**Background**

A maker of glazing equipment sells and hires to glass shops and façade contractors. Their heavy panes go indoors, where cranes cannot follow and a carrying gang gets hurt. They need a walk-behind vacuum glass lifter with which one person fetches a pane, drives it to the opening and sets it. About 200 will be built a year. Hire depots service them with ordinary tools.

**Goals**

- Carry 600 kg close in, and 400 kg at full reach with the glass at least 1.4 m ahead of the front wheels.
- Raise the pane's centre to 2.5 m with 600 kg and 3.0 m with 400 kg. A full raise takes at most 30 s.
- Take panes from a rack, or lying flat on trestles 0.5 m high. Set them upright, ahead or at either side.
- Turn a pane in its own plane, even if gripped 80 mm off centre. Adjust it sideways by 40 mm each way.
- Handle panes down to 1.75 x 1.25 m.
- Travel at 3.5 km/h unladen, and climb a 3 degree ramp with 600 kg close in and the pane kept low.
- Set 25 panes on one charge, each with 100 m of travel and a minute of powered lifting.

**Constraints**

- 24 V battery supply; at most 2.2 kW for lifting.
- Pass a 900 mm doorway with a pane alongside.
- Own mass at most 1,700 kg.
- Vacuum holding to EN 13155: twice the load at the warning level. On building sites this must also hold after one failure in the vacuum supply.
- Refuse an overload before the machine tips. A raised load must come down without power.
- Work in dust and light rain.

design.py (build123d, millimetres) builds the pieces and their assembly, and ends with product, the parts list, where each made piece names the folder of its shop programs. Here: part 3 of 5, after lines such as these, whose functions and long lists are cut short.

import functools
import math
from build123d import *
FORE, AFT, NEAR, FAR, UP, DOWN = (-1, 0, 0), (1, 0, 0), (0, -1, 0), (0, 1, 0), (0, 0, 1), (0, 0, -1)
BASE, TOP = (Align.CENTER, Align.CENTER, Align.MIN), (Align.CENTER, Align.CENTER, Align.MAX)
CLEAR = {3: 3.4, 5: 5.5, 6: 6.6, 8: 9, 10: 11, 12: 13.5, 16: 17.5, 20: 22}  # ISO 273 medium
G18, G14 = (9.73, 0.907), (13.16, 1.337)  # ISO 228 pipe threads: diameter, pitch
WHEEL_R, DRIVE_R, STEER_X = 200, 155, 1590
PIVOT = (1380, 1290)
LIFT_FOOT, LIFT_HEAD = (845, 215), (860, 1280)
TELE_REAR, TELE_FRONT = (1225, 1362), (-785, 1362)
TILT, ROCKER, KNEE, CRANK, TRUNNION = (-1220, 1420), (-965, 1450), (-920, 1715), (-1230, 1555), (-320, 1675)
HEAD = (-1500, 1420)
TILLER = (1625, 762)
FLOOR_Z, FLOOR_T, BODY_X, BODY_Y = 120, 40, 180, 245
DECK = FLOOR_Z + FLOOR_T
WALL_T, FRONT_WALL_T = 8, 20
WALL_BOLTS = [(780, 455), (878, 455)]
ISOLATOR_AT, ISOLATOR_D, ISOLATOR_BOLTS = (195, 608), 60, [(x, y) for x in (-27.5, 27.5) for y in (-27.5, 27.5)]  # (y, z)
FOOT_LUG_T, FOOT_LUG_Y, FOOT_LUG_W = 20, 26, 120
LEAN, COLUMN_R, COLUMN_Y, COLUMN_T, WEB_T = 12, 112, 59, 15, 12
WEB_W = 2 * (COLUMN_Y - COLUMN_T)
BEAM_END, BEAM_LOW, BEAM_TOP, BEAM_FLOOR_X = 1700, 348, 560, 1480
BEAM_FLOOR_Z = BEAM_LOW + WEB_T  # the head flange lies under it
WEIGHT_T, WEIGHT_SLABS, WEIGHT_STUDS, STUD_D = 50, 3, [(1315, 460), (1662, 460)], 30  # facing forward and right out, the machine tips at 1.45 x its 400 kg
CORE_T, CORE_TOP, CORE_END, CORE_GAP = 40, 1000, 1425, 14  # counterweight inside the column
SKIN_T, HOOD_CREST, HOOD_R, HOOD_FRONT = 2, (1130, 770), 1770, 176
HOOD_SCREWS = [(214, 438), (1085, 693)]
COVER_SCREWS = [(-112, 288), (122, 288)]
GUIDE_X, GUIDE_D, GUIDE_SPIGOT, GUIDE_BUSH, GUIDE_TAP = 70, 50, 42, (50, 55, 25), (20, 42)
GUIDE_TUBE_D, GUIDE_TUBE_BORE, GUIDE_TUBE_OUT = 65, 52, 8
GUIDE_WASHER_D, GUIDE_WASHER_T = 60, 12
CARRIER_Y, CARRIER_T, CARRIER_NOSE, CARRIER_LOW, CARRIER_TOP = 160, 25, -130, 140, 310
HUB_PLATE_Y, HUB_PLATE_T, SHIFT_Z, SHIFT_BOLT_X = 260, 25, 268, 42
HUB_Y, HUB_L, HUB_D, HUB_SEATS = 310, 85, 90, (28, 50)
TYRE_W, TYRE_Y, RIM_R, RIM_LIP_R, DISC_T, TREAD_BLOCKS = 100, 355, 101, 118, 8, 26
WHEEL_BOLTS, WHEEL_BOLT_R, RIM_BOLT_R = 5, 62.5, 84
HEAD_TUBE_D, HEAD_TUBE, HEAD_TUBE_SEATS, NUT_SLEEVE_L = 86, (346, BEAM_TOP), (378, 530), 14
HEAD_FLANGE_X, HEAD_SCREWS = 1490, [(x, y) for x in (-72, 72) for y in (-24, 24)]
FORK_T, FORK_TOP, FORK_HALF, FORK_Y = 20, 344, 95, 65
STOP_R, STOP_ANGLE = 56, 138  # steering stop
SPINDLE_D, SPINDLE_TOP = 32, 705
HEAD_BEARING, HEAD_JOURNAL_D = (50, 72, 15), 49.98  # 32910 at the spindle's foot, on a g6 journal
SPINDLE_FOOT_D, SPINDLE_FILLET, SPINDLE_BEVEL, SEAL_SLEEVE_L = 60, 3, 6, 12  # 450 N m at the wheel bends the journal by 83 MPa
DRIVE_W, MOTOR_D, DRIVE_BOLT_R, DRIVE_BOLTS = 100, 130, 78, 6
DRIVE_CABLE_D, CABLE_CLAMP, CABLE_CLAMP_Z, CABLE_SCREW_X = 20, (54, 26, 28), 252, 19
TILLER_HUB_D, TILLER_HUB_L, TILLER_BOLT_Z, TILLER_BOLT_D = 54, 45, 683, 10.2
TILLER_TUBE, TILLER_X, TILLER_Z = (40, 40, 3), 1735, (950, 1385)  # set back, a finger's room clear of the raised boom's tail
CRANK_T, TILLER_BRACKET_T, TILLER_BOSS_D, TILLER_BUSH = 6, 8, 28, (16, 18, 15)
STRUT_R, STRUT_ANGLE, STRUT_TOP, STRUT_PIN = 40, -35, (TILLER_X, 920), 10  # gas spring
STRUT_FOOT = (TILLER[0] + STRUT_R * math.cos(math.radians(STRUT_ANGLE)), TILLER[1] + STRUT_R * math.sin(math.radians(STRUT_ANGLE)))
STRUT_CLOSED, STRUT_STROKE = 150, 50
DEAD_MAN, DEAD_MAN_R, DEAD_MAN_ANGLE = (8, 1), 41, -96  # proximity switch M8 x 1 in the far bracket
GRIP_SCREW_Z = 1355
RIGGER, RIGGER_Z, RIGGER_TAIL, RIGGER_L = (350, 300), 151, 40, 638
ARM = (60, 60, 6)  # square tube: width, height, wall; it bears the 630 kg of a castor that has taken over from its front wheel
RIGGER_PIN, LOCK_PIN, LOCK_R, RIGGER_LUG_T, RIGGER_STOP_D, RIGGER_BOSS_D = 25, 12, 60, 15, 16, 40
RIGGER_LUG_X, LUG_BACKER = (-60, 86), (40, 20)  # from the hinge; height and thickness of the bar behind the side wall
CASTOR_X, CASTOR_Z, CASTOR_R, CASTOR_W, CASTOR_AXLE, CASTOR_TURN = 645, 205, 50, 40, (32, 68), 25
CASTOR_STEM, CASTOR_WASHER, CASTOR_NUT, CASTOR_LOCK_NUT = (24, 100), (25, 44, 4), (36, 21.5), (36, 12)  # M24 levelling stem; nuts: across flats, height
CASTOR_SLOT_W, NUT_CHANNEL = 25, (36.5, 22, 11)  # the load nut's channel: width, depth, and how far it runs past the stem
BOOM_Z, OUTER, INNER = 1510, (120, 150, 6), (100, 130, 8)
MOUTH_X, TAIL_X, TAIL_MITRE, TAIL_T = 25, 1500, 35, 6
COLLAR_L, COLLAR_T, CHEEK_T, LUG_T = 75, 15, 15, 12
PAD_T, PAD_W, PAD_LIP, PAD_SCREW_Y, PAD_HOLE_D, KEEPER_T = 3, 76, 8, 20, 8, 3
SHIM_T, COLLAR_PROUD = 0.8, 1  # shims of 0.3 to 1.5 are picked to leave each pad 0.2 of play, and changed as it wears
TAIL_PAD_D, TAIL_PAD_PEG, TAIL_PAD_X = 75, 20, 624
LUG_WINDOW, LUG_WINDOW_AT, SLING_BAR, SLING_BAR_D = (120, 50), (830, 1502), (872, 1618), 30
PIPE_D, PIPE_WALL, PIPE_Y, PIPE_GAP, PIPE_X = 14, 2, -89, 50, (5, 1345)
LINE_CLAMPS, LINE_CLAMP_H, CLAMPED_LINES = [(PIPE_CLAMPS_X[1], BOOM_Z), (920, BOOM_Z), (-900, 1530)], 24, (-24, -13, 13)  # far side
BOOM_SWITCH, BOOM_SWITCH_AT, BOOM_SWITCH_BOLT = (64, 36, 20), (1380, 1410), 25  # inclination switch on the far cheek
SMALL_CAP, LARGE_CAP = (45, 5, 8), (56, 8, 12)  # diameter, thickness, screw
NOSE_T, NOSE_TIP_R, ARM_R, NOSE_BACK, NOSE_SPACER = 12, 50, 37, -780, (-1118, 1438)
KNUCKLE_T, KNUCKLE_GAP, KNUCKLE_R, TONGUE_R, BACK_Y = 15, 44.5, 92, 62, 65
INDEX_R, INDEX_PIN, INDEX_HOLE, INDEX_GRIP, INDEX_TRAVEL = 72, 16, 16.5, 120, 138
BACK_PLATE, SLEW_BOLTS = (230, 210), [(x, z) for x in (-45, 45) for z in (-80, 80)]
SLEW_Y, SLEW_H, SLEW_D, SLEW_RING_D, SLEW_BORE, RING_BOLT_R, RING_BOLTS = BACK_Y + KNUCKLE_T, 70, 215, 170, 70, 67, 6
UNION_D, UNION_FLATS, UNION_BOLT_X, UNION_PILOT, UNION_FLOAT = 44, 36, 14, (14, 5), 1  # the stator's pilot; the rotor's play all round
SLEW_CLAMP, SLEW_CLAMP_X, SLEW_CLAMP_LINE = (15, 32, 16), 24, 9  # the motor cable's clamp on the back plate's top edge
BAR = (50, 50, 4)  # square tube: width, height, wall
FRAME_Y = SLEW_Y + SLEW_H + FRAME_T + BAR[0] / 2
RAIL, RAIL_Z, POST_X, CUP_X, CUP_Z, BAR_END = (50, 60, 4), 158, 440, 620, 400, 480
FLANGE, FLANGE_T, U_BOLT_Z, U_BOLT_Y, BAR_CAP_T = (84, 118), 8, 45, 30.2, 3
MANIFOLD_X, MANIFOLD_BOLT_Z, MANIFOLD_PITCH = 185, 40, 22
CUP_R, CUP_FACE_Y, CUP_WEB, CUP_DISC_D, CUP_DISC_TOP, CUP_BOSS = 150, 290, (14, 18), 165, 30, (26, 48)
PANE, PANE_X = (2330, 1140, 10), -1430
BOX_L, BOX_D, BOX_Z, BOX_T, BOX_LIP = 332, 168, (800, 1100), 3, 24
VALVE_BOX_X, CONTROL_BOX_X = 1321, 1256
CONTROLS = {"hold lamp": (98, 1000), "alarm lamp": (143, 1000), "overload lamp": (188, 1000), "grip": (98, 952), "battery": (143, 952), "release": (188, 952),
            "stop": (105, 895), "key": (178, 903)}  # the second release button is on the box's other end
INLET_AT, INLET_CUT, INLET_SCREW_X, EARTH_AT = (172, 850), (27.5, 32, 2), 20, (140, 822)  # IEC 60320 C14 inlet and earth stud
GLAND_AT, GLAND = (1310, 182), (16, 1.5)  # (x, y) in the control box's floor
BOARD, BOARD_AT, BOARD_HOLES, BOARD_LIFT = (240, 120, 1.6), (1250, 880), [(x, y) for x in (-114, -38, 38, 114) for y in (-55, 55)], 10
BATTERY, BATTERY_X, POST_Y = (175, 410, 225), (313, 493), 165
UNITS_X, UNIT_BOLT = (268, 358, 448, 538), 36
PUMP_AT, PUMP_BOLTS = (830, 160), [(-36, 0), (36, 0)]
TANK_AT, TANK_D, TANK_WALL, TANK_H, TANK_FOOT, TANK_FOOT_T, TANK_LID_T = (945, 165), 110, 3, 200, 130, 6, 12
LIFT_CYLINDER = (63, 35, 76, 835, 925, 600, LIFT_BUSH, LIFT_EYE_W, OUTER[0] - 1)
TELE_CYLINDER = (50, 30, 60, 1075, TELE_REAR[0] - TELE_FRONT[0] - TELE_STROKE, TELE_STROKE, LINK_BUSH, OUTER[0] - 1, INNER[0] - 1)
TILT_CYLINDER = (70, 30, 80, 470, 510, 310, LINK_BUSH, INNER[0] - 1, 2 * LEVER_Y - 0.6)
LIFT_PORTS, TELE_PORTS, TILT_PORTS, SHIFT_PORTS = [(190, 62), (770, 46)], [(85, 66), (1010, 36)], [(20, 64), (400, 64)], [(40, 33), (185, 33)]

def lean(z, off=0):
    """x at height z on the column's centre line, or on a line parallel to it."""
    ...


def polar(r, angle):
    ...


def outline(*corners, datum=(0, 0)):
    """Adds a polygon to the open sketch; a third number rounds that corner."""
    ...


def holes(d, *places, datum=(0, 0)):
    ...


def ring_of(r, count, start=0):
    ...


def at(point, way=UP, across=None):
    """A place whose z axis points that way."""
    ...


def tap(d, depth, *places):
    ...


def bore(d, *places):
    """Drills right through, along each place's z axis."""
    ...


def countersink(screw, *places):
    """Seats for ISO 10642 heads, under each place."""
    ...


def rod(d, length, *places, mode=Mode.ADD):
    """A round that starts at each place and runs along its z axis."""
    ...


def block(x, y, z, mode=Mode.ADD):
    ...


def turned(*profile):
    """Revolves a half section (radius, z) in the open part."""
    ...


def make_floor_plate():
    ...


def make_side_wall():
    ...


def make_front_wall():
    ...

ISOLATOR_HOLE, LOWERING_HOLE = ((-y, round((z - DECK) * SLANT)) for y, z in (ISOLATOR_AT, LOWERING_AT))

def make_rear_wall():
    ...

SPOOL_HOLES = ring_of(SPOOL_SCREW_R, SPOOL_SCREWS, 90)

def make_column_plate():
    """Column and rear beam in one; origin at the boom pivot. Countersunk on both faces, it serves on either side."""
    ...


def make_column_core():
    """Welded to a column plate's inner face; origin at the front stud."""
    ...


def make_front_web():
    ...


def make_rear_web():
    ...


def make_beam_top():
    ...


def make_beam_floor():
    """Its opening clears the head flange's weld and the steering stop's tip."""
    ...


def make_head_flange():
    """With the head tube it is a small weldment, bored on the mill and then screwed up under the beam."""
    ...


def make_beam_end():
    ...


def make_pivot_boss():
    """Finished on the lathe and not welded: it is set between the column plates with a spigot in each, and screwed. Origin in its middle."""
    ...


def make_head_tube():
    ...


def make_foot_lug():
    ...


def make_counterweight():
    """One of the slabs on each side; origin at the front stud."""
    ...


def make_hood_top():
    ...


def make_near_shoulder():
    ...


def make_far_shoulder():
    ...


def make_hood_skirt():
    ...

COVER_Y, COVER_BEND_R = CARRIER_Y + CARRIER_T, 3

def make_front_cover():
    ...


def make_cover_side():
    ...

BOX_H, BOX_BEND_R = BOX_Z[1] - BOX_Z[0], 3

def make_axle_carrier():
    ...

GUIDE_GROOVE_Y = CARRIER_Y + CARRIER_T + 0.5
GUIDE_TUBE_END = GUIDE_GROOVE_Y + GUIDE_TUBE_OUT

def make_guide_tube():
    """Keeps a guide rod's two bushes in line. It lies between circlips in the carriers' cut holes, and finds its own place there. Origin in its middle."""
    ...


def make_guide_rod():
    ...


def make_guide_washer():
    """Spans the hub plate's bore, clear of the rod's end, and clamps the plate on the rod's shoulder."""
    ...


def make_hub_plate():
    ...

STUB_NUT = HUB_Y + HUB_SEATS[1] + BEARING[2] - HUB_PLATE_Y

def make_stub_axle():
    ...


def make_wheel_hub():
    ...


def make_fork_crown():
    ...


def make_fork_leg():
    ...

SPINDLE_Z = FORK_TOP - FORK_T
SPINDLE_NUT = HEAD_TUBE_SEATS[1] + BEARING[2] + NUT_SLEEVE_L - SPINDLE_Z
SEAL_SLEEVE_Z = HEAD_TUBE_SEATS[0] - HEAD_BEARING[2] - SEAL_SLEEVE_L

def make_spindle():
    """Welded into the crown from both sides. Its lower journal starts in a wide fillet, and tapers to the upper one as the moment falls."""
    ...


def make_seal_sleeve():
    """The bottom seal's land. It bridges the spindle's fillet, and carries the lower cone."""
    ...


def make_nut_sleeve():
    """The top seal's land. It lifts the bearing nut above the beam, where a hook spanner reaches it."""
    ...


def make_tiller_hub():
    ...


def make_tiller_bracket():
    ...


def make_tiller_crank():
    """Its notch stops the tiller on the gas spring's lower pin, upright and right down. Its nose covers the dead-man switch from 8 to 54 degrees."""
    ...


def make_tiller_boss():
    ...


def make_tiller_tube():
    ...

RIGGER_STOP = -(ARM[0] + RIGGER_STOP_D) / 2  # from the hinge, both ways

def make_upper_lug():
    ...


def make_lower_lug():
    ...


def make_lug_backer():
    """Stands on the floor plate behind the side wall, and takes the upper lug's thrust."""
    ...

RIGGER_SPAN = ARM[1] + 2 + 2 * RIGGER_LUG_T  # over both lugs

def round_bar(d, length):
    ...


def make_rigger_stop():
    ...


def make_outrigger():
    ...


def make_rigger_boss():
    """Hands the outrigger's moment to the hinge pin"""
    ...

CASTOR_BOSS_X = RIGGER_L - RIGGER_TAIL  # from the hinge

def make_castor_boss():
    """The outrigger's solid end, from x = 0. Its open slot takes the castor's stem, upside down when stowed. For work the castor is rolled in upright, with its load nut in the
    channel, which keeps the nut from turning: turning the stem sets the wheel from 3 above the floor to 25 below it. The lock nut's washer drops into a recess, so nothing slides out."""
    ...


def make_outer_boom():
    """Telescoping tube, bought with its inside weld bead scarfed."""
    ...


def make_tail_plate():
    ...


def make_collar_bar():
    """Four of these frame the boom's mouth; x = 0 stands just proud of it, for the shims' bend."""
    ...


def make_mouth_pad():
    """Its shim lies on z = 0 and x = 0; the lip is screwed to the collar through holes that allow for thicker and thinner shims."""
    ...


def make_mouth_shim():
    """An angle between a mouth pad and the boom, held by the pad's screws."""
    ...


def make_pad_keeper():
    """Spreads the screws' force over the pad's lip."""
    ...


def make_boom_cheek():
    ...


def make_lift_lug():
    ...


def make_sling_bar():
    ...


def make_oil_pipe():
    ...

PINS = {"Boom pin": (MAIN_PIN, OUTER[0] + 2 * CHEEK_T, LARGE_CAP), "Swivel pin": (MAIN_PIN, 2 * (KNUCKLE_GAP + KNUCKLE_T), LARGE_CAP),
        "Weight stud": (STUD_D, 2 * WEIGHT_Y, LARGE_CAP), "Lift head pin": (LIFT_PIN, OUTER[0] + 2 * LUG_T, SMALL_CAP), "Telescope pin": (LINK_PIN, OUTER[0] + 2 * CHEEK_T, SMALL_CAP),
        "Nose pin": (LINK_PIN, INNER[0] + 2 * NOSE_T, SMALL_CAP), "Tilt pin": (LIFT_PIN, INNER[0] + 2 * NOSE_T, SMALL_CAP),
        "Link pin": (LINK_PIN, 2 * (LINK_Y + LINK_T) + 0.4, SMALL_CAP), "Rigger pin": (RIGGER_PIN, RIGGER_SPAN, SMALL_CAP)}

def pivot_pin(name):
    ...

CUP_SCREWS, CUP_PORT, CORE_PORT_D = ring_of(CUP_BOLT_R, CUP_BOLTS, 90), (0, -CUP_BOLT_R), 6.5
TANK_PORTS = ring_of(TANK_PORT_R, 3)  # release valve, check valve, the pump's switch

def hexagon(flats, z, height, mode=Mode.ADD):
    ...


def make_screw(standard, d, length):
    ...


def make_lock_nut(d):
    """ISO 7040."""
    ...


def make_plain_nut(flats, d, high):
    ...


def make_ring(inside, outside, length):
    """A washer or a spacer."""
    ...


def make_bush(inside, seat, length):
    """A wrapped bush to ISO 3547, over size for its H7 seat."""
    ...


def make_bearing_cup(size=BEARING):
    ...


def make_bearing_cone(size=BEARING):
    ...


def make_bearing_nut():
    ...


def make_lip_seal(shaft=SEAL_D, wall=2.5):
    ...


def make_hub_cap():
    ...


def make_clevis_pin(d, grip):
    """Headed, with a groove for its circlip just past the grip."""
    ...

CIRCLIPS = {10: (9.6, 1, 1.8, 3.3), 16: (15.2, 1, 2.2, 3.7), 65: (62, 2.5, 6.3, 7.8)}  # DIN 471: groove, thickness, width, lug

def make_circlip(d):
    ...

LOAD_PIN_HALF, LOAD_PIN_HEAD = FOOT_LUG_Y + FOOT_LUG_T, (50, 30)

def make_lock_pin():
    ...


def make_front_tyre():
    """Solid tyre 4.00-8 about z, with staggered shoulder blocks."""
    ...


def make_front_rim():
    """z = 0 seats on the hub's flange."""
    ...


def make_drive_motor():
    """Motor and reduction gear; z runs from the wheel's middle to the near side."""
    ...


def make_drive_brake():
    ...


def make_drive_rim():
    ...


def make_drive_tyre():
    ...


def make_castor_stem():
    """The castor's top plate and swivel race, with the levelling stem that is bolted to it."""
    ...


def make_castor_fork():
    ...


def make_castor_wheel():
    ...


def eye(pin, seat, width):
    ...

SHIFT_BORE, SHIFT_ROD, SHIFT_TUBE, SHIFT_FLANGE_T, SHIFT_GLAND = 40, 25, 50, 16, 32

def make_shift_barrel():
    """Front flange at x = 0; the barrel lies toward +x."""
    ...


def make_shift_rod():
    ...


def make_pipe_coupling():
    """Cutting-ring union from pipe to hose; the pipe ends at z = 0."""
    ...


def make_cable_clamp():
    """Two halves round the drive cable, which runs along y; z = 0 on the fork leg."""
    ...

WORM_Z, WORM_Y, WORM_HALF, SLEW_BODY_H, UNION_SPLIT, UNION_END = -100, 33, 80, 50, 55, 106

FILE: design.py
def make_union_stator():
    with BuildPart() as stator:
        Cylinder(UNION_D / 2, UNION_SPLIT, align=BASE)
        Cylinder((UNION_PILOT[0] - 0.03) / 2, UNION_PILOT[1], align=TOP)
        chamfer(stator.edges().sort_by(Axis.Z)[0], 0.5)
        rod(10, 14, *[at((s * 7, -16, 9), NEAR) for s in (-1, 1)])
        rod(20.1, 30, (0, 0, UNION_SPLIT - 30), mode=Mode.SUBTRACT)
        rod(26.2, 4.2, (0, 0, UNION_SPLIT - 30), mode=Mode.SUBTRACT)
        tap(6, 13, *[at((s * UNION_BOLT_X, 0, 0), DOWN) for s in (-1, 1)])
    return stator.part


def make_union_rotor():
    with BuildPart() as rotor:
        with BuildSketch(Plane.XY.offset(UNION_SPLIT + 0.1)):
            Circle(UNION_D / 2)
            Rectangle(2 * UNION_D, UNION_FLATS, mode=Mode.INTERSECT)
        extrude(amount=UNION_END - UNION_SPLIT)
        rod(20, 30, (0, 0, UNION_SPLIT - 29.9))
        rod(26, 4, (0, 0, UNION_SPLIT - 29.9))
    return rotor.part


MANIFOLD_INLETS = (-9, 9)


def make_manifold():
    """Two inlets toward -x: one feeds the middle one of three couplings, the other the outer two. They have no valves, so that a hose that is off sets off the alarm."""
    with BuildPart() as manifold:
        block((-13, 13), (-50, 50), (0, 26))
        rod(15, 62, *[at((13, k * MANIFOLD_PITCH, 13), AFT) for k in (-1, 0, 1)])
        rod(13, 16, *[at((-13, y, 13), FORE) for y in MANIFOLD_INLETS])
        bore(CLEAR[5], *[(0, s * MANIFOLD_BOLT_Z, 0) for s in (-1, 1)])
    return manifold.part


AIR_ELBOW_H, AIR_ELBOW_L = 15, 22


def make_air_elbow():
    with BuildPart() as elbow:
        Cylinder(G18[0] / 2, 7, align=TOP)
        hexagon(13, 0, 6)
        Cylinder(6.2, AIR_ELBOW_H + 7, align=BASE)
        rod(12, AIR_ELBOW_L, at((0, 0, AIR_ELBOW_H), AFT))
        rod(4, AIR_ELBOW_H + 7, (0, 0, -7), mode=Mode.SUBTRACT)
        rod(4, AIR_ELBOW_L, at((0, 0, AIR_ELBOW_H), AFT), mode=Mode.SUBTRACT)
    return elbow.part


RELEASE_VALVE, FILTER, CHECK_VALVE, VACUUM_SWITCH = ((30, 34), (36, 38)), ((38, 48), (42, 14)), ((17, 28), (12, 14)), ((28, 36), (34, 22))


def port_unit_height(steps):
    return 8 + sum(high for _, high in steps)


def make_port_unit(steps, ported=False):
    """A unit that screws into a G1/8 port: a hexagon, then rounds of (diameter, height), and perhaps a port on top."""
    with BuildPart() as unit:
        Cylinder(G18[0] / 2, 8, align=TOP)
        hexagon(15, 0, 8)
        for k, (d, high) in enumerate(steps):
            rod(d, high, (0, 0, port_unit_height(steps[:k])))
        if ported:
            rod(G18[0], 10, at((0, 0, port_unit_height(steps)), DOWN), mode=Mode.SUBTRACT)
    return unit.part


TEE, TEE_Z, TEE_OUTLET = 24, 22, 14


def make_sensing_tee():
    """Swivelling cross on a filter, on the cups' side of valve and float: the cups' line above, the gauge's toward +x, the alarm switch toward -x."""
    with BuildPart() as tee:
        add(make_port_unit(()))
        block((-TEE / 2, TEE / 2), (-TEE / 2, TEE / 2), (8, TEE_Z + TEE / 2))
        rod(12, TEE / 2 + TEE_OUTLET, (0, 0, TEE_Z), at((0, 0, TEE_Z), AFT))
        rod(G18[0], 10, at((-TEE / 2, 0, TEE_Z), AFT), mode=Mode.SUBTRACT)
    return tee.part


def make_vacuum_pump():
    with BuildPart() as pump:
        block((-44, 44), (-16, 16), (0, 5))
        block((-26, 26), (-62, -6), (3, 78))
        rod(52, 78, at((0, -6, 36), FAR))  # motor
        rod(64, 18, (0, -34, 78))  # diaphragm head
        rod(10, 16, (0, -34, 96))
        bore(CLEAR[6], *[(x, y, 0) for x, y in PUMP_BOLTS])
    return pump.part


def make_gauge():
    with BuildPart() as gauge:
        turned((0, -20), (G14[0] / 2, -20), (G14[0] / 2, 0), (26, 0), (26, 27, 2), (21.5, 27), (21.5, 25), (23, 25), (23, 23), (0, 23))
    return gauge.part


def make_gauge_dial():
    with BuildPart() as dial:
        rod(46, 2, (0, 0, 23))
    return dial.part


def make_pane():
    with BuildPart() as pane:
        Box(*PANE, align=BASE)
    return pane.part


# ---------------------------------------------------------------- electrics
def make_battery():
    long, wide, high = BATTERY
    with BuildPart() as battery:
        with BuildSketch():
            RectangleRounded(long, wide, 6)
        extrude(amount=high)
        rod(18, 14, (0, -POST_Y, high), (0, POST_Y, high))
    return battery.part


def make_grommet(opening, thickness):
    """Snaps into a cut-out (length, width, corner); its flange lies under z = 0."""
    long, wide, corner = opening
    with BuildPart() as grommet:
        for z, high, over in ((-2, 2, 4), (0, thickness, 0), (thickness, 1.5, 0.7), (-2, thickness + 3.5, -2)):
            with BuildSketch(Plane.XY.offset(z)):
                RectangleRounded(long + 2 * over, wide + 2 * over, corner + over)
            extrude(amount=high, mode=Mode.ADD if over >= 0 else Mode.SUBTRACT)
    return grommet.part


def make_round_grommet(d, thickness):
    r = d / 2
    with BuildPart() as grommet:
        turned((r - 4, -2), (r + 4, -2), (r + 4, 0), (r, 0), (r, thickness), (r + 0.7, thickness), (r - 0.5, thickness + 2), (r - 4, thickness + 2))
    return grommet.part


WALL_UNIT_L, SOCKETS, SOCKET_OUT = 140, (-40, -14, 14, 40), 32


def make_wall_unit(high, deep):
    """Charger or controller: a finned case with four keyed sockets, bolted through the side wall."""
    long, span = WALL_UNIT_L, WALL_BOLTS[1][0] - WALL_BOLTS[0][0]
    with BuildPart() as unit:
        Box(long, high, deep, align=BASE)
        with Locations((0, 0, deep)):
            with GridLocations(14, 1, 8, 1):
                Box(7, high, 8, align=TOP, mode=Mode.SUBTRACT)
        rod(14, 12, *[at((-long / 2, y, SOCKET_OUT), FORE) for y in SOCKETS])
        tap(8, 12, *[at((s * span / 2, 0, 0), DOWN) for s in (-1, 1)])
    return unit.part


def make_stud_unit(high):
    """Contactor, fuse holder or slew controller: a foot with two holes, and two studs on top."""
    with BuildPart() as unit:
        block((-UNIT_BOLT - 8, UNIT_BOLT + 8), (-18, 18), (0, 5))
        block((-26, 26), (-24, 24), (0, high))
        rod(10, 14, (-14, 0, high), (14, 0, high))
        bore(CLEAR[5], (-UNIT_BOLT, 0, 0), (UNIT_BOLT, 0, 0))
    return unit.part


ISOLATOR_STUD = (14, 30)  # off its axis, behind the wall's face


def make_isolator():
    """Battery master switch; z = 0 on the wall, its studs reach through."""
    with BuildPart() as switch:
        with BuildSketch():
            RectangleRounded(72, 72, 8)
            holes(CLEAR[5], *ISOLATOR_BOLTS)
        extrude(amount=8)
        turned((0, -14), (ISOLATOR_D / 2 - 2, -14), (ISOLATOR_D / 2 - 2, 26, 4), (0, 26))
        with BuildSketch(Plane.XY.offset(26)):
            SlotOverall(48, 12)
        extrude(amount=16)
        rod(10, ISOLATOR_STUD[1], *[at((s * ISOLATOR_STUD[0], 0, 0), DOWN) for s in (-1, 1)])
    return switch.part


INLET_DEPTH, INLET_TABS = 32, [(-7, 3), (7, 3), (0, 7)]  # live, neutral, earth


BOOT_END = -60


def inlet_flange():
    with BuildSketch() as flange:
        RectangleRounded(31, 36, 2)
        with Locations((-INLET_SCREW_X, 0), (INLET_SCREW_X, 0)):
            Circle(5)
        make_hull()
    return flange.sketch


def make_mains_inlet():
    """IEC 60320 C14 with a fuse drawer; z = 0 on the panel."""
    with BuildPart() as inlet:
        extrude(inlet_flange(), amount=3)
        with BuildSketch():
            RectangleRounded(INLET_CUT[0] - 0.4, INLET_CUT[1] - 0.4, INLET_CUT[2] + 0.3)
        extrude(amount=8 - INLET_DEPTH)
        with BuildSketch(Plane.XY.offset(3)):
            outline((-12.3, -3.3), (12.3, -3.3), (12.3, 8.3), (7.3, 13.3), (-7.3, 13.3), (-12.3, 8.3))
        extrude(amount=-16.5, mode=Mode.SUBTRACT)
        for x, y in INLET_TABS:
            block((x - 1, x + 1), (y - 2, y + 2), (-14, 1.5))
            block((x - 0.4, x + 0.4), (y - 3.15, y + 3.15), (-INLET_DEPTH, -14))
        countersink(3, (-INLET_SCREW_X, 0, 3), (INLET_SCREW_X, 0, 3))
    return inlet.part


def make_inlet_boot():
    """Stretched over the inlet's body, it covers the tabs and the cable's bared cores."""
    wide, high, corner = INLET_CUT[0] - 2, INLET_CUT[1] - 2, INLET_CUT[2] - 0.5
    with BuildPart() as boot:
        for z, wall, mode in ((BOOT_END, 2.5, Mode.ADD), (BOOT_END + 2.5, 0, Mode.SUBTRACT)):
            with BuildSketch(Plane.XY.offset(z)):
                RectangleRounded(wide + 2 * wall, high + 2 * wall, corner + wall)
            extrude(amount=-z - BOX_T - 2, mode=mode)
        bore(12, (0, 0, 0))
    return boot.part


def make_inlet_cap():
    """Stretched over the inlet's flange, it keeps rain out between charges."""
    with BuildPart() as cap:
        extrude(offset(inlet_flange(), 2, mode=Mode.PRIVATE), amount=6)
        extrude(offset(inlet_flange(), -0.5, mode=Mode.PRIVATE), amount=4, mode=Mode.SUBTRACT)
    return cap.part


def make_mains_gland():
    with BuildPart() as gland:
        turned((4, -8), (GLAND[0] / 2, -8), (GLAND[0] / 2, 0), (7.6, 0), (7.6, 5.5), (10.6, 5.5), (10.6, 20), (7.6, 25), (4, 25))
        hexagon(19, 0, 3.5)
        bore(8, (0, 0, 0))
    return gland.part


PANEL_DEPTH = 47


def make_panel_device(head, high):
    """A 22 mm panel device (IEC 60947-5-1) with its contacts; z = 0 on the panel."""
    with BuildPart() as part:
        turned((0, -PANEL_DEPTH), (10, -PANEL_DEPTH), (10, -16), (11, -16), (11, 0), (14.7, 0), (14.7, 10), (9, 10), (9, high - 9), (head / 2, high - 9), (head / 2, high, 4), (0, high))
    return part.part


def make_release_button():
    """Sunk in a full shroud, so that only a finger works it."""
    with BuildPart() as button:
        add(make_panel_device(24, 20))
        turned((14, 2), (18, 2), (18, 28), (16, 28), (16, 8), (14, 8))
    return button.part


DEAD_MAN_L = 30


def make_dead_man_switch():
    """Its sensing face lies on z = 0."""
    return round_bar(DEAD_MAN[0], DEAD_MAN_L)


BOOM_SWITCH_FOOT = 6


def make_boom_switch():
    """A potted case on a foot; its lead leaves toward +x, above the screw."""
    long, wide, high = BOOM_SWITCH
    with BuildPart() as switch:
        with BuildSketch():
            RectangleRounded(long, wide, 4)
            holes(CLEAR[5], (-BOOM_SWITCH_BOLT, 0), (BOOM_SWITCH_BOLT, 0))
        extrude(amount=BOOM_SWITCH_FOOT)
        with BuildSketch():
            RectangleRounded(wide, wide, 4)
        extrude(amount=high)
    return switch.part


BUTTON_X, THROTTLE_AT = -12, (-8, 204)


def make_tiller_head():
    """Control head: z = 0 on the tube's end, with a handle loop to each side."""
    with BuildPart() as head:
        with BuildSketch(Plane.YZ):
            outline((-45, 0), (45, 0), (150, 14, 70), (188, 178, 30), (-188, 178, 30), (-150, 14, 70))
            for s in (-1, 1):
                with BuildSketch(mode=Mode.SUBTRACT):
                    outline((s * 52, 36, 14), (s * 126, 46, 40), (s * 150, 146, 14), (s * 52, 146, 14))
        extrude(amount=17, both=True)
        fillet(head.edges().group_by(Axis.X)[0] + head.edges().group_by(Axis.X)[-1], 9)
        for z, x, long, wide in ((0, 0, 48, 60), (70, 2, 52, 92), (170, -4, 64, 104), (232, BUTTON_X, 64, 96)):
            with BuildSketch(Plane.XY.offset(z)):
                with Locations((x, 0)):
                    RectangleRounded(long, wide, 14)
        loft()
        inner = TILLER_TUBE[0] - 2 * TILLER_TUBE[2] - 0.4
        with BuildSketch():
            RectangleRounded(inner, inner, 3)
        extrude(amount=-50)
        rod(12, 60, (8, 0, -50), mode=Mode.SUBTRACT)
        rod(6, 12, *[at((0, s * inner / 2, GRIP_SCREW_Z - TILLER_Z[1]), (0, -s, 0)) for s in (-1, 1)], mode=Mode.SUBTRACT)
    return head.part


def make_throttle():
    """One butterfly paddle, about z."""
    with BuildPart() as paddle:
        with BuildSketch():
            outline((-38, -8, 8), (0, -22, 18), (38, -6, 8), (34, 18, 8), (0, 22, 18), (-34, 16, 8))
        extrude(amount=26)
        fillet(paddle.edges().group_by(Axis.Z)[-1], 4)
    return paddle.part


def make_belly_button():
    with BuildPart() as button:
        with BuildSketch():
            RectangleRounded(64, 96, 14)
        extrude(amount=24)
        fillet(button.edges().group_by(Axis.Z)[-1], 12)
    return button.part


STRUT_EYE_W, STRUT_TUBE_L = TILLER_TUBE[0] - 1, 92


def make_strut_tube():
    """Gas spring: its upper eye lies along y at the origin."""
    with BuildPart() as tube:
        rod(22, STRUT_TUBE_L - 7, at((7, 0, 0), AFT))
        eye(STRUT_PIN, STRUT_PIN, STRUT_EYE_W)
        rod(19, STRUT_STROKE + 8, at((STRUT_TUBE_L - 12, 0, 0), FORE), mode=Mode.SUBTRACT)
        rod(10.1, 12, at((STRUT_TUBE_L, 0, 0), FORE), mode=Mode.SUBTRACT)
    return tube.part


def make_strut_rod():
    back = STRUT_TUBE_L - 12 - STRUT_STROKE - 8 - STRUT_CLOSED
    with BuildPart() as part:
        rod(10, -back - 7, at((back, 0, 0), AFT))
        rod(18.9, 8, at((back, 0, 0), AFT))
        eye(STRUT_PIN, STRUT_PIN, STRUT_EYE_W)
    return part.part


# ---------------------------------------------------------------- places
def xyz(point, y=0):
    return (point[0], y, point[1])


def side(y, point=(0, 0), turn=0):
    """A plate drawn from the side, with its far face at y."""
    return at(xyz(point, y), NEAR) * Rot(0, 0, turn)


def pair(inner, thickness, point=(0, 0), turn=0):
    """Such a plate on the near and on the far side."""
    return [side(-inner, point, turn), side(inner + thickness, point, turn)]


def outward(y, point):
    """Two places at -y and +y that look away from each other."""
    return [at(xyz(point, -y), NEAR), at(xyz(point, y), FAR)]


def inward(y, point):
    return [at(xyz(point, -y), FAR), at(xyz(point, y), NEAR)]


def axis(place):
    return tuple(Plane(place).z_dir)


def heading(a, b):
    return math.degrees(math.atan2(b[1] - a[1], b[0] - a[0]))


def aimed(origin, a, b):
    """At origin, with x along the line from a to b and y across the machine."""
    return Pos(xyz(origin)) * Rot(0, -heading(a, b), 0)


COLUMN_UP, COLUMN_AFT = xyz(polar(1, 90 - LEAN)), xyz(polar(1, -LEAN))
COLUMN_FORE = tuple(-v for v in COLUMN_AFT)
REAR_WALL = at((lean(DECK, -COLUMN_R), 0, DECK), COLUMN_FORE, NEAR)
HUBS = outward(HUB_Y, (0, WHEEL_R))
STEER = Pos(STEER_X, 0, 0)
DRIVE = side(0, (STEER_X, DRIVE_R))
RIGGERS = [(RIGGER[0], s * RIGGER[1]) for s in (-1, 1)]
RIGGER_TOP = RIGGER_Z + RIGGER_SPAN / 2
CASTOR_STEMS = [Pos(x + CASTOR_X, y, 0) for x, y in RIGGERS]
CASTORS = [p * Pos(0, 0, CASTOR_Z) * Rot(0, 0, 180 - math.copysign(CASTOR_TURN, p.position.Y)) for p in CASTOR_STEMS]
CASTOR_AXLES = [p * at(xyz(CASTOR_AXLE), FAR) for p in CASTORS]

LIFT_AT, LIFT_ROD_AT = (aimed(p, LIFT_FOOT, LIFT_HEAD) for p in (LIFT_FOOT, LIFT_HEAD))
TELE_AT, TELE_ROD_AT = (aimed(p, TELE_REAR, TELE_FRONT) for p in (TELE_REAR, TELE_FRONT))
TILT_AT, TILT_ROD_AT = (aimed(p, TRUNNION, KNEE) for p in (TRUNNION, KNEE))
SHIFT_AT = Pos(0, -CARRIER_Y, SHIFT_Z) * Rot(0, 0, 90)
ELBOWS = [*[LIFT_AT * at((x, 0, out), UP, way) for (x, out), way in zip(LIFT_PORTS, (NEAR, FORE))],
          *[TELE_AT * at((x, -out, 0), NEAR, way) for (x, out), way in zip(TELE_PORTS, ((-1, 0, -1), FORE))],
          *[TILT_AT * at((x, 0, -out), DOWN, AFT) for x, out in TILT_PORTS],
          *[SHIFT_AT * at((x, 0, out), UP, NEAR) for x, out in SHIFT_PORTS]]
BOOM_FACES = [(UP, OUTER[1] / 2, INNER[1] / 2), (DOWN, OUTER[1] / 2, INNER[1] / 2), (NEAR, OUTER[0] / 2, INNER[0] / 2), (FAR, OUTER[0] / 2, INNER[0] / 2)]
MOUTH = [at((MOUTH_X - COLLAR_PROUD, 0, BOOM_Z), way) * Pos(0, 0, outer) for way, outer, _ in BOOM_FACES]
TAIL_PADS = [at((TAIL_PAD_X, 0, BOOM_Z), way) * Pos(0, 0, inner) for way, _, inner in BOOM_FACES]
PIPES_Z = [BOOM_Z + s * PIPE_GAP / 2 for s in (1, -1)]
PIPE_CLAMP_H = 2 * (-PIPE_Y - OUTER[0] / 2 - COLLAR_T)
SLEW = at(xyz(HEAD, SLEW_Y), FAR)
FRAME_BACK = FRAME_Y - BAR[0] / 2
CUPS = [side(CUP_FACE_Y, (HEAD[0] + i * CUP_X, HEAD[1] + j * CUP_Z), 90 - 90 * j) for j in (1, -1) for i in (-1, 0, 1)]
CUP_ELBOWS = [p * Pos(*CUP_PORT, CUP_DISC_TOP) * Rot(0, 0, turn) for p, turn in zip(CUPS, (0, 180, 180, 180, 180, 0))]
MANIFOLDS = [at((HEAD[0] + s * MANIFOLD_X, FRAME_BACK, HEAD[1]), FAR, (s, 0, 0)) for s in (-1, 1)]
RAIL_ENDS = [(s, HEAD[1] + j * RAIL_Z) for s in (-1, 1) for j in (1, -1)]
U_BOLTS = [at((HEAD[0] + s * (CUP_X + BAR[0] / 2), FRAME_Y, z + k * U_BOLT_Z), UP, (-s, 0, 0)) for s, z in RAIL_ENDS for k in (1, -1)]
VALVE_BOX = Pos(VALVE_BOX_X, -COLUMN_Y, BOX_Z[0]) * Rot(0, 0, 180)
CONTROL_BOX = Pos(CONTROL_BOX_X, COLUMN_Y, BOX_Z[0])
LIDS = [box * at((0, BOX_D, BOX_H / 2), FAR) for box in (VALVE_BOX, CONTROL_BOX)]
PANEL_X, VALVE_BOX_END = CONTROL_BOX_X + BOX_L / 2, VALVE_BOX_X + BOX_L / 2
PANEL = {name: at((PANEL_X, y, z), AFT) for name, (y, z) in CONTROLS.items()} | {"second release": at((PANEL_X - BOX_L, *CONTROLS["release"]), FORE)}
MAINS_GLAND = at((*GLAND_AT, BOX_Z[0]), DOWN)
INLET, EARTH = at((PANEL_X, *INLET_AT), AFT), at((PANEL_X, *EARTH_AT), FORE)
ISOLATOR, LOWERING = (REAR_WALL * at((*hole, 0), DOWN) for hole in (ISOLATOR_HOLE, LOWERING_HOLE))
BOOM_SWITCH_PLACE = at(xyz(BOOM_SWITCH_AT, OUTER[0] / 2 + CHEEK_T), FAR)
SLEW_CLAMP_AT = at((HEAD[0] + SLEW_CLAMP_X, BACK_Y + KNUCKLE_T / 2, HEAD[1] + BACK_PLATE[1] / 2), UP, NEAR)
HEAD_BEARING_AT = STEER * at((0, 0, HEAD_TUBE_SEATS[0]), DOWN)
LINE_CLAMPS_AT = [at(xyz(p, y), FAR) for p, y in zip(LINE_CLAMPS, (OUTER[0] / 2 + CHEEK_T, OUTER[0] / 2 + LUG_T, INNER[0] / 2 + NOSE_T))]
INDEX_AT = (HEAD[0] + INDEX_R, 0, HEAD[1] + KNUCKLE_GAP + KNUCKLE_T)
BOARD_PLACE = at(xyz(BOARD_AT, COLUMN_Y + BOARD_LIFT), FAR)
STRAP_Z = DECK + BATTERY[2]
TANKS = [Pos(TANK_AT[0], s * TANK_AT[1], DECK) for s in (-1, 1)]
TANK_FEET = [p * Rot(0, 0, turn) for p, turn in zip(TANKS, (0, 180))]
TANK_TOP = TANK_FOOT_T + TANK_H + TANK_LID_T
FILTERS = [p * Pos(*TANK_PORTS[0], TANK_TOP + port_unit_height(RELEASE_VALVE)) for p in TANKS]
TEES = [p * Pos(0, 0, port_unit_height(FILTER)) for p in FILTERS]
ALARM_SWITCHES = [p * at((-TEE / 2, 0, TEE_Z), FORE) for p in TEES]
PUMPS = [Pos(PUMP_AT[0], s * PUMP_AT[1], DECK) * Rot(0, 0, 90 - 90 * s) for s in (-1, 1)]
WALL_UNITS = inward(BODY_Y - WALL_T, (sum(x for x, _ in WALL_BOLTS) / 2, WALL_BOLTS[0][1]))
GRIP = Pos(TILLER_X, 0, TILLER_Z[1])
TILLER_Y = TILLER_HUB_D / 2 + TILLER_BRACKET_T
CRANK_Y = TILLER_TUBE[0] / 2 + CRANK_T
DEAD_MAN_AT = Pos(xyz(TILLER)) * at(xyz(polar(DEAD_MAN_R, DEAD_MAN_ANGLE), TILLER_HUB_D / 2), FAR)
CABLE_CLAMP_AT = side(-FORK_Y - FORK_T, (STEER_X, CABLE_CLAMP_Z))
LOAD_PIN = side(0, LIFT_FOOT)
# Each pin: piece, place (its key toward x), the body that carries it
PIN_PLACES = {"boom": ("Boom pin", side(0, PIVOT), "boom"), "swivel": ("Swivel pin", Pos(xyz(HEAD)), "knuckle"),
              "front stud": ("Weight stud", side(0, WEIGHT_STUDS[0]), "chassis"), "rear stud": ("Weight stud", side(0, WEIGHT_STUDS[1]), "chassis"),
              "lift head": ("Lift head pin", side(0, LIFT_HEAD), "boom"), "telescope rear": ("Telescope pin", side(0, TELE_REAR, 90), "boom"),
              "telescope front": ("Nose pin", side(0, TELE_FRONT, 90), "jib"), "trunnion": ("Nose pin", side(0, TRUNNION, 90), "jib"),
              "tilt": ("Tilt pin", side(0, TILT, 90), "jib"), "rocker": ("Tilt pin", side(0, ROCKER, 90), "jib"),
              "knee": ("Link pin", side(0, KNEE, heading(KNEE, ROCKER)), "rocker"), "crank": ("Link pin", side(0, CRANK, -90), "bracket"),
              "near rigger": ("Rigger pin", Pos(*RIGGERS[0], RIGGER_Z), "chassis"), "far rigger": ("Rigger pin", Pos(*RIGGERS[1], RIGGER_Z), "chassis")}
# Each ram eye: its pin's place, its width, the copy that it belongs to, and that copy's body
LIFT_EYES = [(LIFT_FOOT, LIFT_CYLINDER[7], "Lift barrel-1", "lift barrel"), (LIFT_HEAD, LIFT_CYLINDER[8], "Lift rod-1", "lift rod")]
LINK_EYES = [(TELE_REAR, TELE_CYLINDER[7], "Telescope barrel-1", "telescope barrel"), (TELE_FRONT, TELE_CYLINDER[8], "Telescope rod-1", "telescope rod"),
             (TRUNNION, TILT_CYLINDER[7], "Tilt barrel-1", "tilt barrel"), (KNEE, TILT_CYLINDER[8], "Tilt rod-1", "tilt rod")]


def pins(name):
    pin = pivot_pin(name)
    return [place * pin for piece, place, _ in PIN_PLACES.values() if piece == name]


def pin_ends(cap, lift=0):
    ends = [place * flip * Pos(0, 0, PINS[piece][1] / 2) for piece, place, _ in PIN_PLACES.values() if PINS[piece][2] == cap for flip in (Rot(0, 0, 0), Rot(180, 0, 0))]
    return [end * Pos(0, 0, lift) for end in ends + [LOAD_PIN * Pos(0, 0, LOAD_PIN_HALF)] * (cap == SMALL_CAP)]


def eye_ends(eyes):
    return [place for point, width, _, _ in eyes for place in inward(width / 2, point)]


def put(part, places):
    return [place * part for place in places]


# Screws: standard, diameter, length. All but those of the covers and the board go in with thread locker.
SCREWS = {"Large cap screw": ("ISO10642", 12, 30), "Small cap screw": ("ISO10642", 8, 20), "Guide bolt": ("ISO4017", 20, 50), "Shift flange screw": ("ISO4762", 10, 35),
          "Shift rod bolt": ("ISO4017", 16, 45), "Wheel bolt": ("ISO4017", 12, 20), "Rim bolt": ("ISO4017", 8, 12), "Drive screw": ("ISO4762", 10, 35),
          "Steering stop": ("ISO4762", 12, 12), "Tiller bolt": ("ISO4017", 10, 85), "Grip screw": ("ISO7380", 6, 12), "Pad screw": ("ISO4762", 6, 20),
          "Pipe clamp screw": ("ISO4762", 8, 40), "Spacer bolt": ("ISO4017", 16, 35), "Slew screw": ("ISO4762", 12, 30), "Union screw": ("ISO4762", 6, 25),
          "Ring screw": ("ISO4762", 10, 25), "Manifold screw": ("ISO4762", 5, 35), "Cup screw": ("ISO4762", 8, 25), "Hood screw": ("ISO7380", 6, 10),
          "Cover screw": ("ISO7380", 6, 16), "Valve screw": ("ISO4762", 8, 120), "Box screw": ("ISO4762", 8, 16), "Lid screw": ("ISO7380", 5, 10),
          "Hose clamp screw": ("ISO4762", 6, 35), "Board screw": ("ISO4762", 3, 6), "Unit screw": ("ISO4762", 5, 10), "Pack screw": ("ISO4762", 10, 55),
          "Pump screw": ("ISO4762", 6, 16), "Tank screw": ("ISO4762", 8, 20), "Wall screw": ("ISO4017", 8, 16), "Line clamp screw": ("ISO4762", 8, 35),
          "Isolator screw": ("ISO4762", 5, 16), "Inlet screw": ("ISO10642", 3, 8), "Pivot boss screw": ("ISO10642", 8, 30), "Head screw": ("ISO10642", 10, 25),
          "Cable clamp screw": ("ISO4762", 6, 40), "Slew clamp screw": ("ISO4762", 6, 25), "Switch screw": ("ISO4762", 5, 16)}


def screws(name, places):
    return put(make_screw(*SCREWS[name]), places)


if __name__ == "__main__":
    both = (-1, 1)
    cones = [*[hub * at((0, 0, z), way) for hub in HUBS for z, way in zip(HUB_SEATS, (DOWN, UP))], STEER * Pos(0, 0, HEAD_TUBE_SEATS[1])]
    hinges = [Pos(x, y, RIGGER_TOP) for x, y in RIGGERS]
    assembly = Compound(children=[
        Pos(0, 0, FLOOR_Z) * make_floor_plate(),  # Floor plate-1
        *put(make_side_wall(), pair(BODY_Y - WALL_T, WALL_T)),  # Side wall
        at((BODY_X, 0, DECK), AFT) * make_front_wall(),  # Front wall-1
        REAR_WALL * make_rear_wall(),  # Rear wall-1
        *put(make_column_plate(), pair(WEB_W / 2, COLUMN_T, PIVOT)),  # Column plate
        *put(make_column_core(), pair(WEB_W / 2 - CORE_T, CORE_T, WEIGHT_STUDS[0])),  # Column core
        at((lean(DECK, WEB_T - COLUMN_R), 0, DECK), COLUMN_FORE, COLUMN_UP) * make_front_web(),  # Front web-1
        at((lean(BEAM_TOP - WEB_T, COLUMN_R), 0, BEAM_TOP - WEB_T), COLUMN_FORE, COLUMN_UP) * make_rear_web(),  # Rear web-1
        STEER * Pos(0, 0, BEAM_TOP - WEB_T) * make_beam_top(),  # Beam top-1
        STEER * Pos(0, 0, BEAM_FLOOR_Z) * make_beam_floor(),  # Beam floor-1
        at((BEAM_END, 0, BEAM_FLOOR_Z + WEB_T), FORE, UP) * make_beam_end(),  # Beam end-1
        side(0, PIVOT) * make_pivot_boss(),  # Pivot boss-1
        *screws("Pivot boss screw", [Pos(xyz(q)) * p for q in SPOOL_HOLES for p in outward(COLUMN_Y, PIVOT)]),  # Pivot boss screw
        STEER * Pos(0, 0, HEAD_TUBE[0]) * make_head_tube(),  # Head tube-1
        STEER * Pos(0, 0, BEAM_LOW) * make_head_flange(),  # Head flange-1
        *screws("Head screw", [STEER * at((*p, BEAM_LOW), DOWN) for p in HEAD_SCREWS]),  # Head screw
        *put(make_foot_lug(), pair(FOOT_LUG_Y, FOOT_LUG_T, LIFT_FOOT)),  # Foot lug
        *put(make_axle_carrier(), pair(CARRIER_Y, CARRIER_T, (0, WHEEL_R))),  # Axle carrier
        *put(make_upper_lug(), [at((*RIGGERS[0], RIGGER_TOP - RIGGER_LUG_T)), at((*RIGGERS[1], RIGGER_TOP), DOWN)]),  # Upper lug
        *put(make_lower_lug(), [at((*RIGGERS[0], FLOOR_Z - RIGGER_LUG_T)), at((*RIGGERS[1], FLOOR_Z), DOWN)]),  # Lower lug
        *put(make_lug_backer(), pair(BODY_Y - WALL_T - LUG_BACKER[1], LUG_BACKER[1], (RIGGER[0] + RIGGER_LUG_X[0], DECK + LUG_BACKER[0] / 2))),  # Lug backer
        *put(make_rigger_stop(), [Pos(RIGGER[0] + RIGGER_STOP, s * (RIGGER[1] - RIGGER_STOP), FLOOR_Z - RIGGER_LUG_T) for s in both]),  # Rigger stop
        *put(make_counterweight(), [p for k in range(WEIGHT_SLABS) for p in pair(COLUMN_Y + k * WEIGHT_T, WEIGHT_T, WEIGHT_STUDS[0])]),  # Counterweight
        Pos(xyz(HOOD_CREST)) * make_hood_top(),  # Hood top-1
        Pos(xyz(HOOD_CREST)) * make_near_shoulder(),  # Near shoulder-1
        Pos(xyz(HOOD_CREST)) * make_far_shoulder(),  # Far shoulder-1
        *put(make_hood_skirt(), pair(BODY_Y, SKIN_T, HOOD_CREST)),  # Hood skirt
        *screws("Hood screw", [p for q in HOOD_SCREWS for p in outward(BODY_Y + SKIN_T, q)]),  # Hood screw
        side(COVER_Y) * make_front_cover(),  # Front cover-1
        *put(make_cover_side(), pair(COVER_Y, SKIN_T)),  # Cover side
        *screws("Cover screw", [p for q in COVER_SCREWS for p in outward(COVER_Y + SKIN_T, q)]),  # Cover screw
        # front axle
        *put(make_guide_tube(), [side(0, (s * GUIDE_X, WHEEL_R)) for s in both]),  # Guide tube
        *put(make_circlip(GUIDE_TUBE_D), [side(y, (s * GUIDE_X, WHEEL_R)) for s in both for y in (-GUIDE_GROOVE_Y - CIRCLIPS[GUIDE_TUBE_D][1], GUIDE_GROOVE_Y)]),  # Guide circlip
        *put(make_bush(*GUIDE_BUSH), [p for s in both for p in inward(GUIDE_TUBE_END - 1, (s * GUIDE_X, WHEEL_R))]),  # Guide bush
        *put(make_guide_rod(), [side(0, (s * GUIDE_X, WHEEL_R)) for s in both]),  # Guide rod
        *put(make_hub_plate(), pair(HUB_PLATE_Y, HUB_PLATE_T, (0, WHEEL_R))),  # Hub plate
        *put(make_stub_axle(), outward(HUB_PLATE_Y, (0, WHEEL_R))),  # Stub axle
        *put(make_guide_washer(), [p for s in both for p in outward(HUB_PLATE_Y + HUB_PLATE_T, (s * GUIDE_X, WHEEL_R))]),  # Guide washer
        *screws("Guide bolt", [p for s in both for p in outward(HUB_PLATE_Y + HUB_PLATE_T + GUIDE_WASHER_T, (s * GUIDE_X, WHEEL_R))]),  # Guide bolt
        SHIFT_AT * make_shift_barrel(),  # Shift barrel-1
        SHIFT_AT * make_shift_rod(),  # Shift rod-1
        *screws("Shift flange screw", [SHIFT_AT * at((SHIFT_FLANGE_T, s * SHIFT_BOLT_X, 0), AFT) for s in both]),  # Shift flange screw
        *screws("Shift rod bolt", [side(-HUB_PLATE_Y - HUB_PLATE_T, (0, SHIFT_Z))]),  # Shift rod bolt
        *put(make_wheel_hub(), HUBS),  # Wheel hub
        *put(make_bearing_cup(), cones),  # Bearing cup
        *put(make_bearing_cone(), cones),  # Bearing cone
        *put(make_bearing_nut(), [*outward(HUB_PLATE_Y + STUB_NUT, (0, WHEEL_R)), STEER * Pos(0, 0, SPINDLE_Z + SPINDLE_NUT)]),  # Bearing nut
        *put(make_lip_seal(), [*HUBS, STEER * at((0, 0, HEAD_TUBE[1] - 1), DOWN)]),  # Lip seal
        *put(make_hub_cap(), [hub * Pos(0, 0, HUB_L) for hub in HUBS]),  # Hub cap
        *put(make_front_rim(), outward(TYRE_Y, (0, WHEEL_R))),  # Front rim
        *put(make_front_tyre(), outward(TYRE_Y, (0, WHEEL_R))),  # Front tyre
        *screws("Wheel bolt", [p * Pos(*q, DISC_T) for p in outward(TYRE_Y, (0, WHEEL_R)) for q in ring_of(WHEEL_BOLT_R, WHEEL_BOLTS, 90)]),  # Wheel bolt
        *screws("Rim bolt", [p * Pos(*q, DISC_T) for p in outward(TYRE_Y, (0, WHEEL_R)) for q in ring_of(RIM_BOLT_R, WHEEL_BOLTS, 270)]),  # Rim bolt
        # drive wheel and tiller
        STEER * Pos(0, 0, SPINDLE_Z) * make_fork_crown(),  # Fork crown-1
        side(-FORK_Y, (STEER_X, DRIVE_R)) * make_fork_leg(),  # Fork leg-1
        STEER * Pos(0, 0, SPINDLE_Z) * make_spindle(),  # Spindle-1
        STEER * Pos(0, 0, SEAL_SLEEVE_Z) * make_seal_sleeve(),  # Seal sleeve-1
        STEER * Pos(0, 0, SEAL_SLEEVE_Z) * make_lip_seal(SPINDLE_FOOT_D, 1.5),  # Head seal-1
        HEAD_BEARING_AT * make_bearing_cup(HEAD_BEARING),  # Head bearing cup-1
        HEAD_BEARING_AT * make_bearing_cone(HEAD_BEARING),  # Head bearing cone-1
        STEER * Pos(0, 0, SPINDLE_Z + SPINDLE_NUT - NUT_SLEEVE_L) * make_nut_sleeve(),  # Nut sleeve-1
        *screws("Steering stop", [STEER * at((*polar(STOP_R, STOP_ANGLE), BEAM_LOW), DOWN)]),  # Steering stop
        DRIVE * make_drive_motor(),  # Drive motor-1
        DRIVE * make_drive_brake(),  # Drive brake-1
        DRIVE * make_drive_rim(),  # Drive rim-1
        DRIVE * make_drive_tyre(),  # Drive tyre-1
        *screws("Drive screw", [DRIVE * Pos(*p, FORK_Y + FORK_T) for p in ring_of(DRIVE_BOLT_R, DRIVE_BOLTS)]),  # Drive screw
        CABLE_CLAMP_AT * make_cable_clamp(),  # Cable clamp-1
        *screws("Cable clamp screw", [CABLE_CLAMP_AT * Pos(s * CABLE_SCREW_X, 0, CABLE_CLAMP[2]) for s in both]),  # Cable clamp screw
        STEER * Pos(0, 0, SPINDLE_TOP - TILLER_HUB_L) * make_tiller_hub(),  # Tiller hub-1
        *put(make_tiller_bracket(), pair(TILLER_HUB_D / 2, TILLER_BRACKET_T, TILLER)),  # Tiller bracket
        *screws("Tiller bolt", [side(-TILLER_Y, (STEER_X, TILLER_BOLT_Z))]),  # Tiller bolt
        at((STEER_X, TILLER_Y, TILLER_BOLT_Z), FAR) * make_lock_nut(10),  # Tiller nut-1
        DEAD_MAN_AT * make_dead_man_switch(),  # Dead man switch-1
        DEAD_MAN_AT * Pos(0, 0, TILLER_BRACKET_T) * make_plain_nut(13, DEAD_MAN[0], 4),  # Switch nut-1
        *put(make_tiller_crank(), pair(TILLER_TUBE[0] / 2, CRANK_T, TILLER)),  # Tiller crank
        side((TILLER_HUB_D - 1) / 2, TILLER) * make_tiller_boss(),  # Tiller boss-1
        *put(make_bush(*TILLER_BUSH), inward((TILLER_HUB_D - 1) / 2, TILLER)),  # Tiller bush
        Pos(TILLER_X, 0, TILLER_Z[0]) * make_tiller_tube(),  # Tiller tube-1
        side(-TILLER_Y, TILLER) * make_clevis_pin(16, 2 * TILLER_Y + 0.2),  # Tiller pin-1
        side(TILLER_Y + 0.25, TILLER) * make_circlip(16),  # Pin circlip-1
        aimed(STRUT_TOP, STRUT_TOP, STRUT_FOOT) * make_strut_tube(),  # Gas spring tube-1
        aimed(STRUT_FOOT, STRUT_TOP, STRUT_FOOT) * make_strut_rod(),  # Gas spring rod-1
        side(-TILLER_Y, STRUT_FOOT) * make_clevis_pin(10, 2 * TILLER_Y + 0.2),  # Strut foot pin-1
        side(-CRANK_Y, STRUT_TOP) * make_clevis_pin(10, 2 * CRANK_Y + 0.2),  # Strut top pin-1
        *put(make_circlip(10), [side(TILLER_Y + 0.25, STRUT_FOOT), side(CRANK_Y + 0.25, STRUT_TOP)]),  # Strut circlip
        GRIP * make_tiller_head(),  # Tiller head-1
        *put(make_throttle(), [GRIP * p for p in outward(52, THROTTLE_AT)]),  # Throttle
        GRIP * Pos(BUTTON_X, 0, 232) * make_belly_button(),  # Belly button-1
        *screws("Grip screw", outward(TILLER_TUBE[0] / 2, (TILLER_X, GRIP_SCREW_Z))),  # Grip screw
        # outriggers
        *put(make_outrigger(), [at((x - RIGGER_TAIL, y, RIGGER_Z), AFT) for x, y in RIGGERS]),  # Outrigger
        *put(make_castor_boss(), [Pos(x + CASTOR_BOSS_X, y, RIGGER_Z) for x, y in RIGGERS]),  # Castor boss
        *put(make_rigger_boss(), [Pos(x, y, RIGGER_Z - (ARM[1] + 1) / 2) for x, y in RIGGERS]),  # Rigger boss
        *put(make_lock_pin(), [p * Pos(LOCK_R, 0, 0) for p in hinges]),  # Lock pin
        *put(make_ring(*CASTOR_WASHER), [p * Pos(0, 0, RIGGER_Z + ARM[1] / 2 - CASTOR_WASHER[2]) for p in CASTOR_STEMS]),  # Castor washer
        *put(make_plain_nut(CASTOR_NUT[0], CASTOR_STEM[0], CASTOR_NUT[1]), [p * at((0, 0, RIGGER_Z - ARM[1] / 2 + NUT_CHANNEL[1]), DOWN) for p in CASTOR_STEMS]),  # Castor nut
        *put(make_plain_nut(CASTOR_LOCK_NUT[0], CASTOR_STEM[0], CASTOR_LOCK_NUT[1]), [p * Pos(0, 0, RIGGER_Z + ARM[1] / 2) for p in CASTOR_STEMS]),  # Castor lock nut
        *put(make_castor_stem(), [p * Pos(0, 0, CASTOR_Z) for p in CASTOR_STEMS]),  # Castor stem
        *put(make_castor_fork(), CASTORS),  # Castor fork
        *put(make_castor_wheel(), CASTOR_AXLES),  # Castor wheel
        # boom
        at((MOUTH_X, 0, BOOM_Z), AFT) * make_outer_boom(),  # Outer boom-1
        at((TAIL_X, 0, BOOM_Z), xyz(polar(1, TAIL_MITRE)), FAR) * make_tail_plate(),  # Tail plate-1
        *put(make_collar_bar(), MOUTH),  # Collar bar
        *put(make_boom_cheek(), pair(OUTER[0] / 2, CHEEK_T, PIVOT)),  # Boom cheek
        *put(make_lift_lug(), pair(OUTER[0] / 2, LUG_T, LIFT_HEAD)),  # Lift lug
        side(OUTER[0] / 2, SLING_BAR) * make_sling_bar(),  # Sling bar-1
        *put(make_mouth_shim(), [p * Pos(0, -PAD_W / 2, -OUTER[2]) * Rot(-90, 0, 0) for p in MOUTH]),  # Mouth shim
        *put(make_mouth_pad(), [p * Pos(-SHIM_T, 0, -OUTER[2] - SHIM_T) for p in MOUTH]),  # Mouth pad
        *put(make_pad_keeper(), [p * at((-SHIM_T - PAD_LIP, 0, COLLAR_T / 2), FORE) for p in MOUTH]),  # Pad keeper
        *screws("Pad screw", [p * at((-SHIM_T - PAD_LIP - KEEPER_T, s * PAD_SCREW_Y, COLLAR_T / 2), FORE) for p in MOUTH for s in both]),  # Pad screw
        *put(make_oil_pipe(), [at((PIPE_X[0], PIPE_Y, z), AFT) for z in PIPES_Z]),  # Oil pipe
        *put(make_pipe_coupling(), [at((x, PIPE_Y, z), way) for x, way in zip(PIPE_X, (FORE, AFT)) for z in PIPES_Z]),  # Pipe coupling
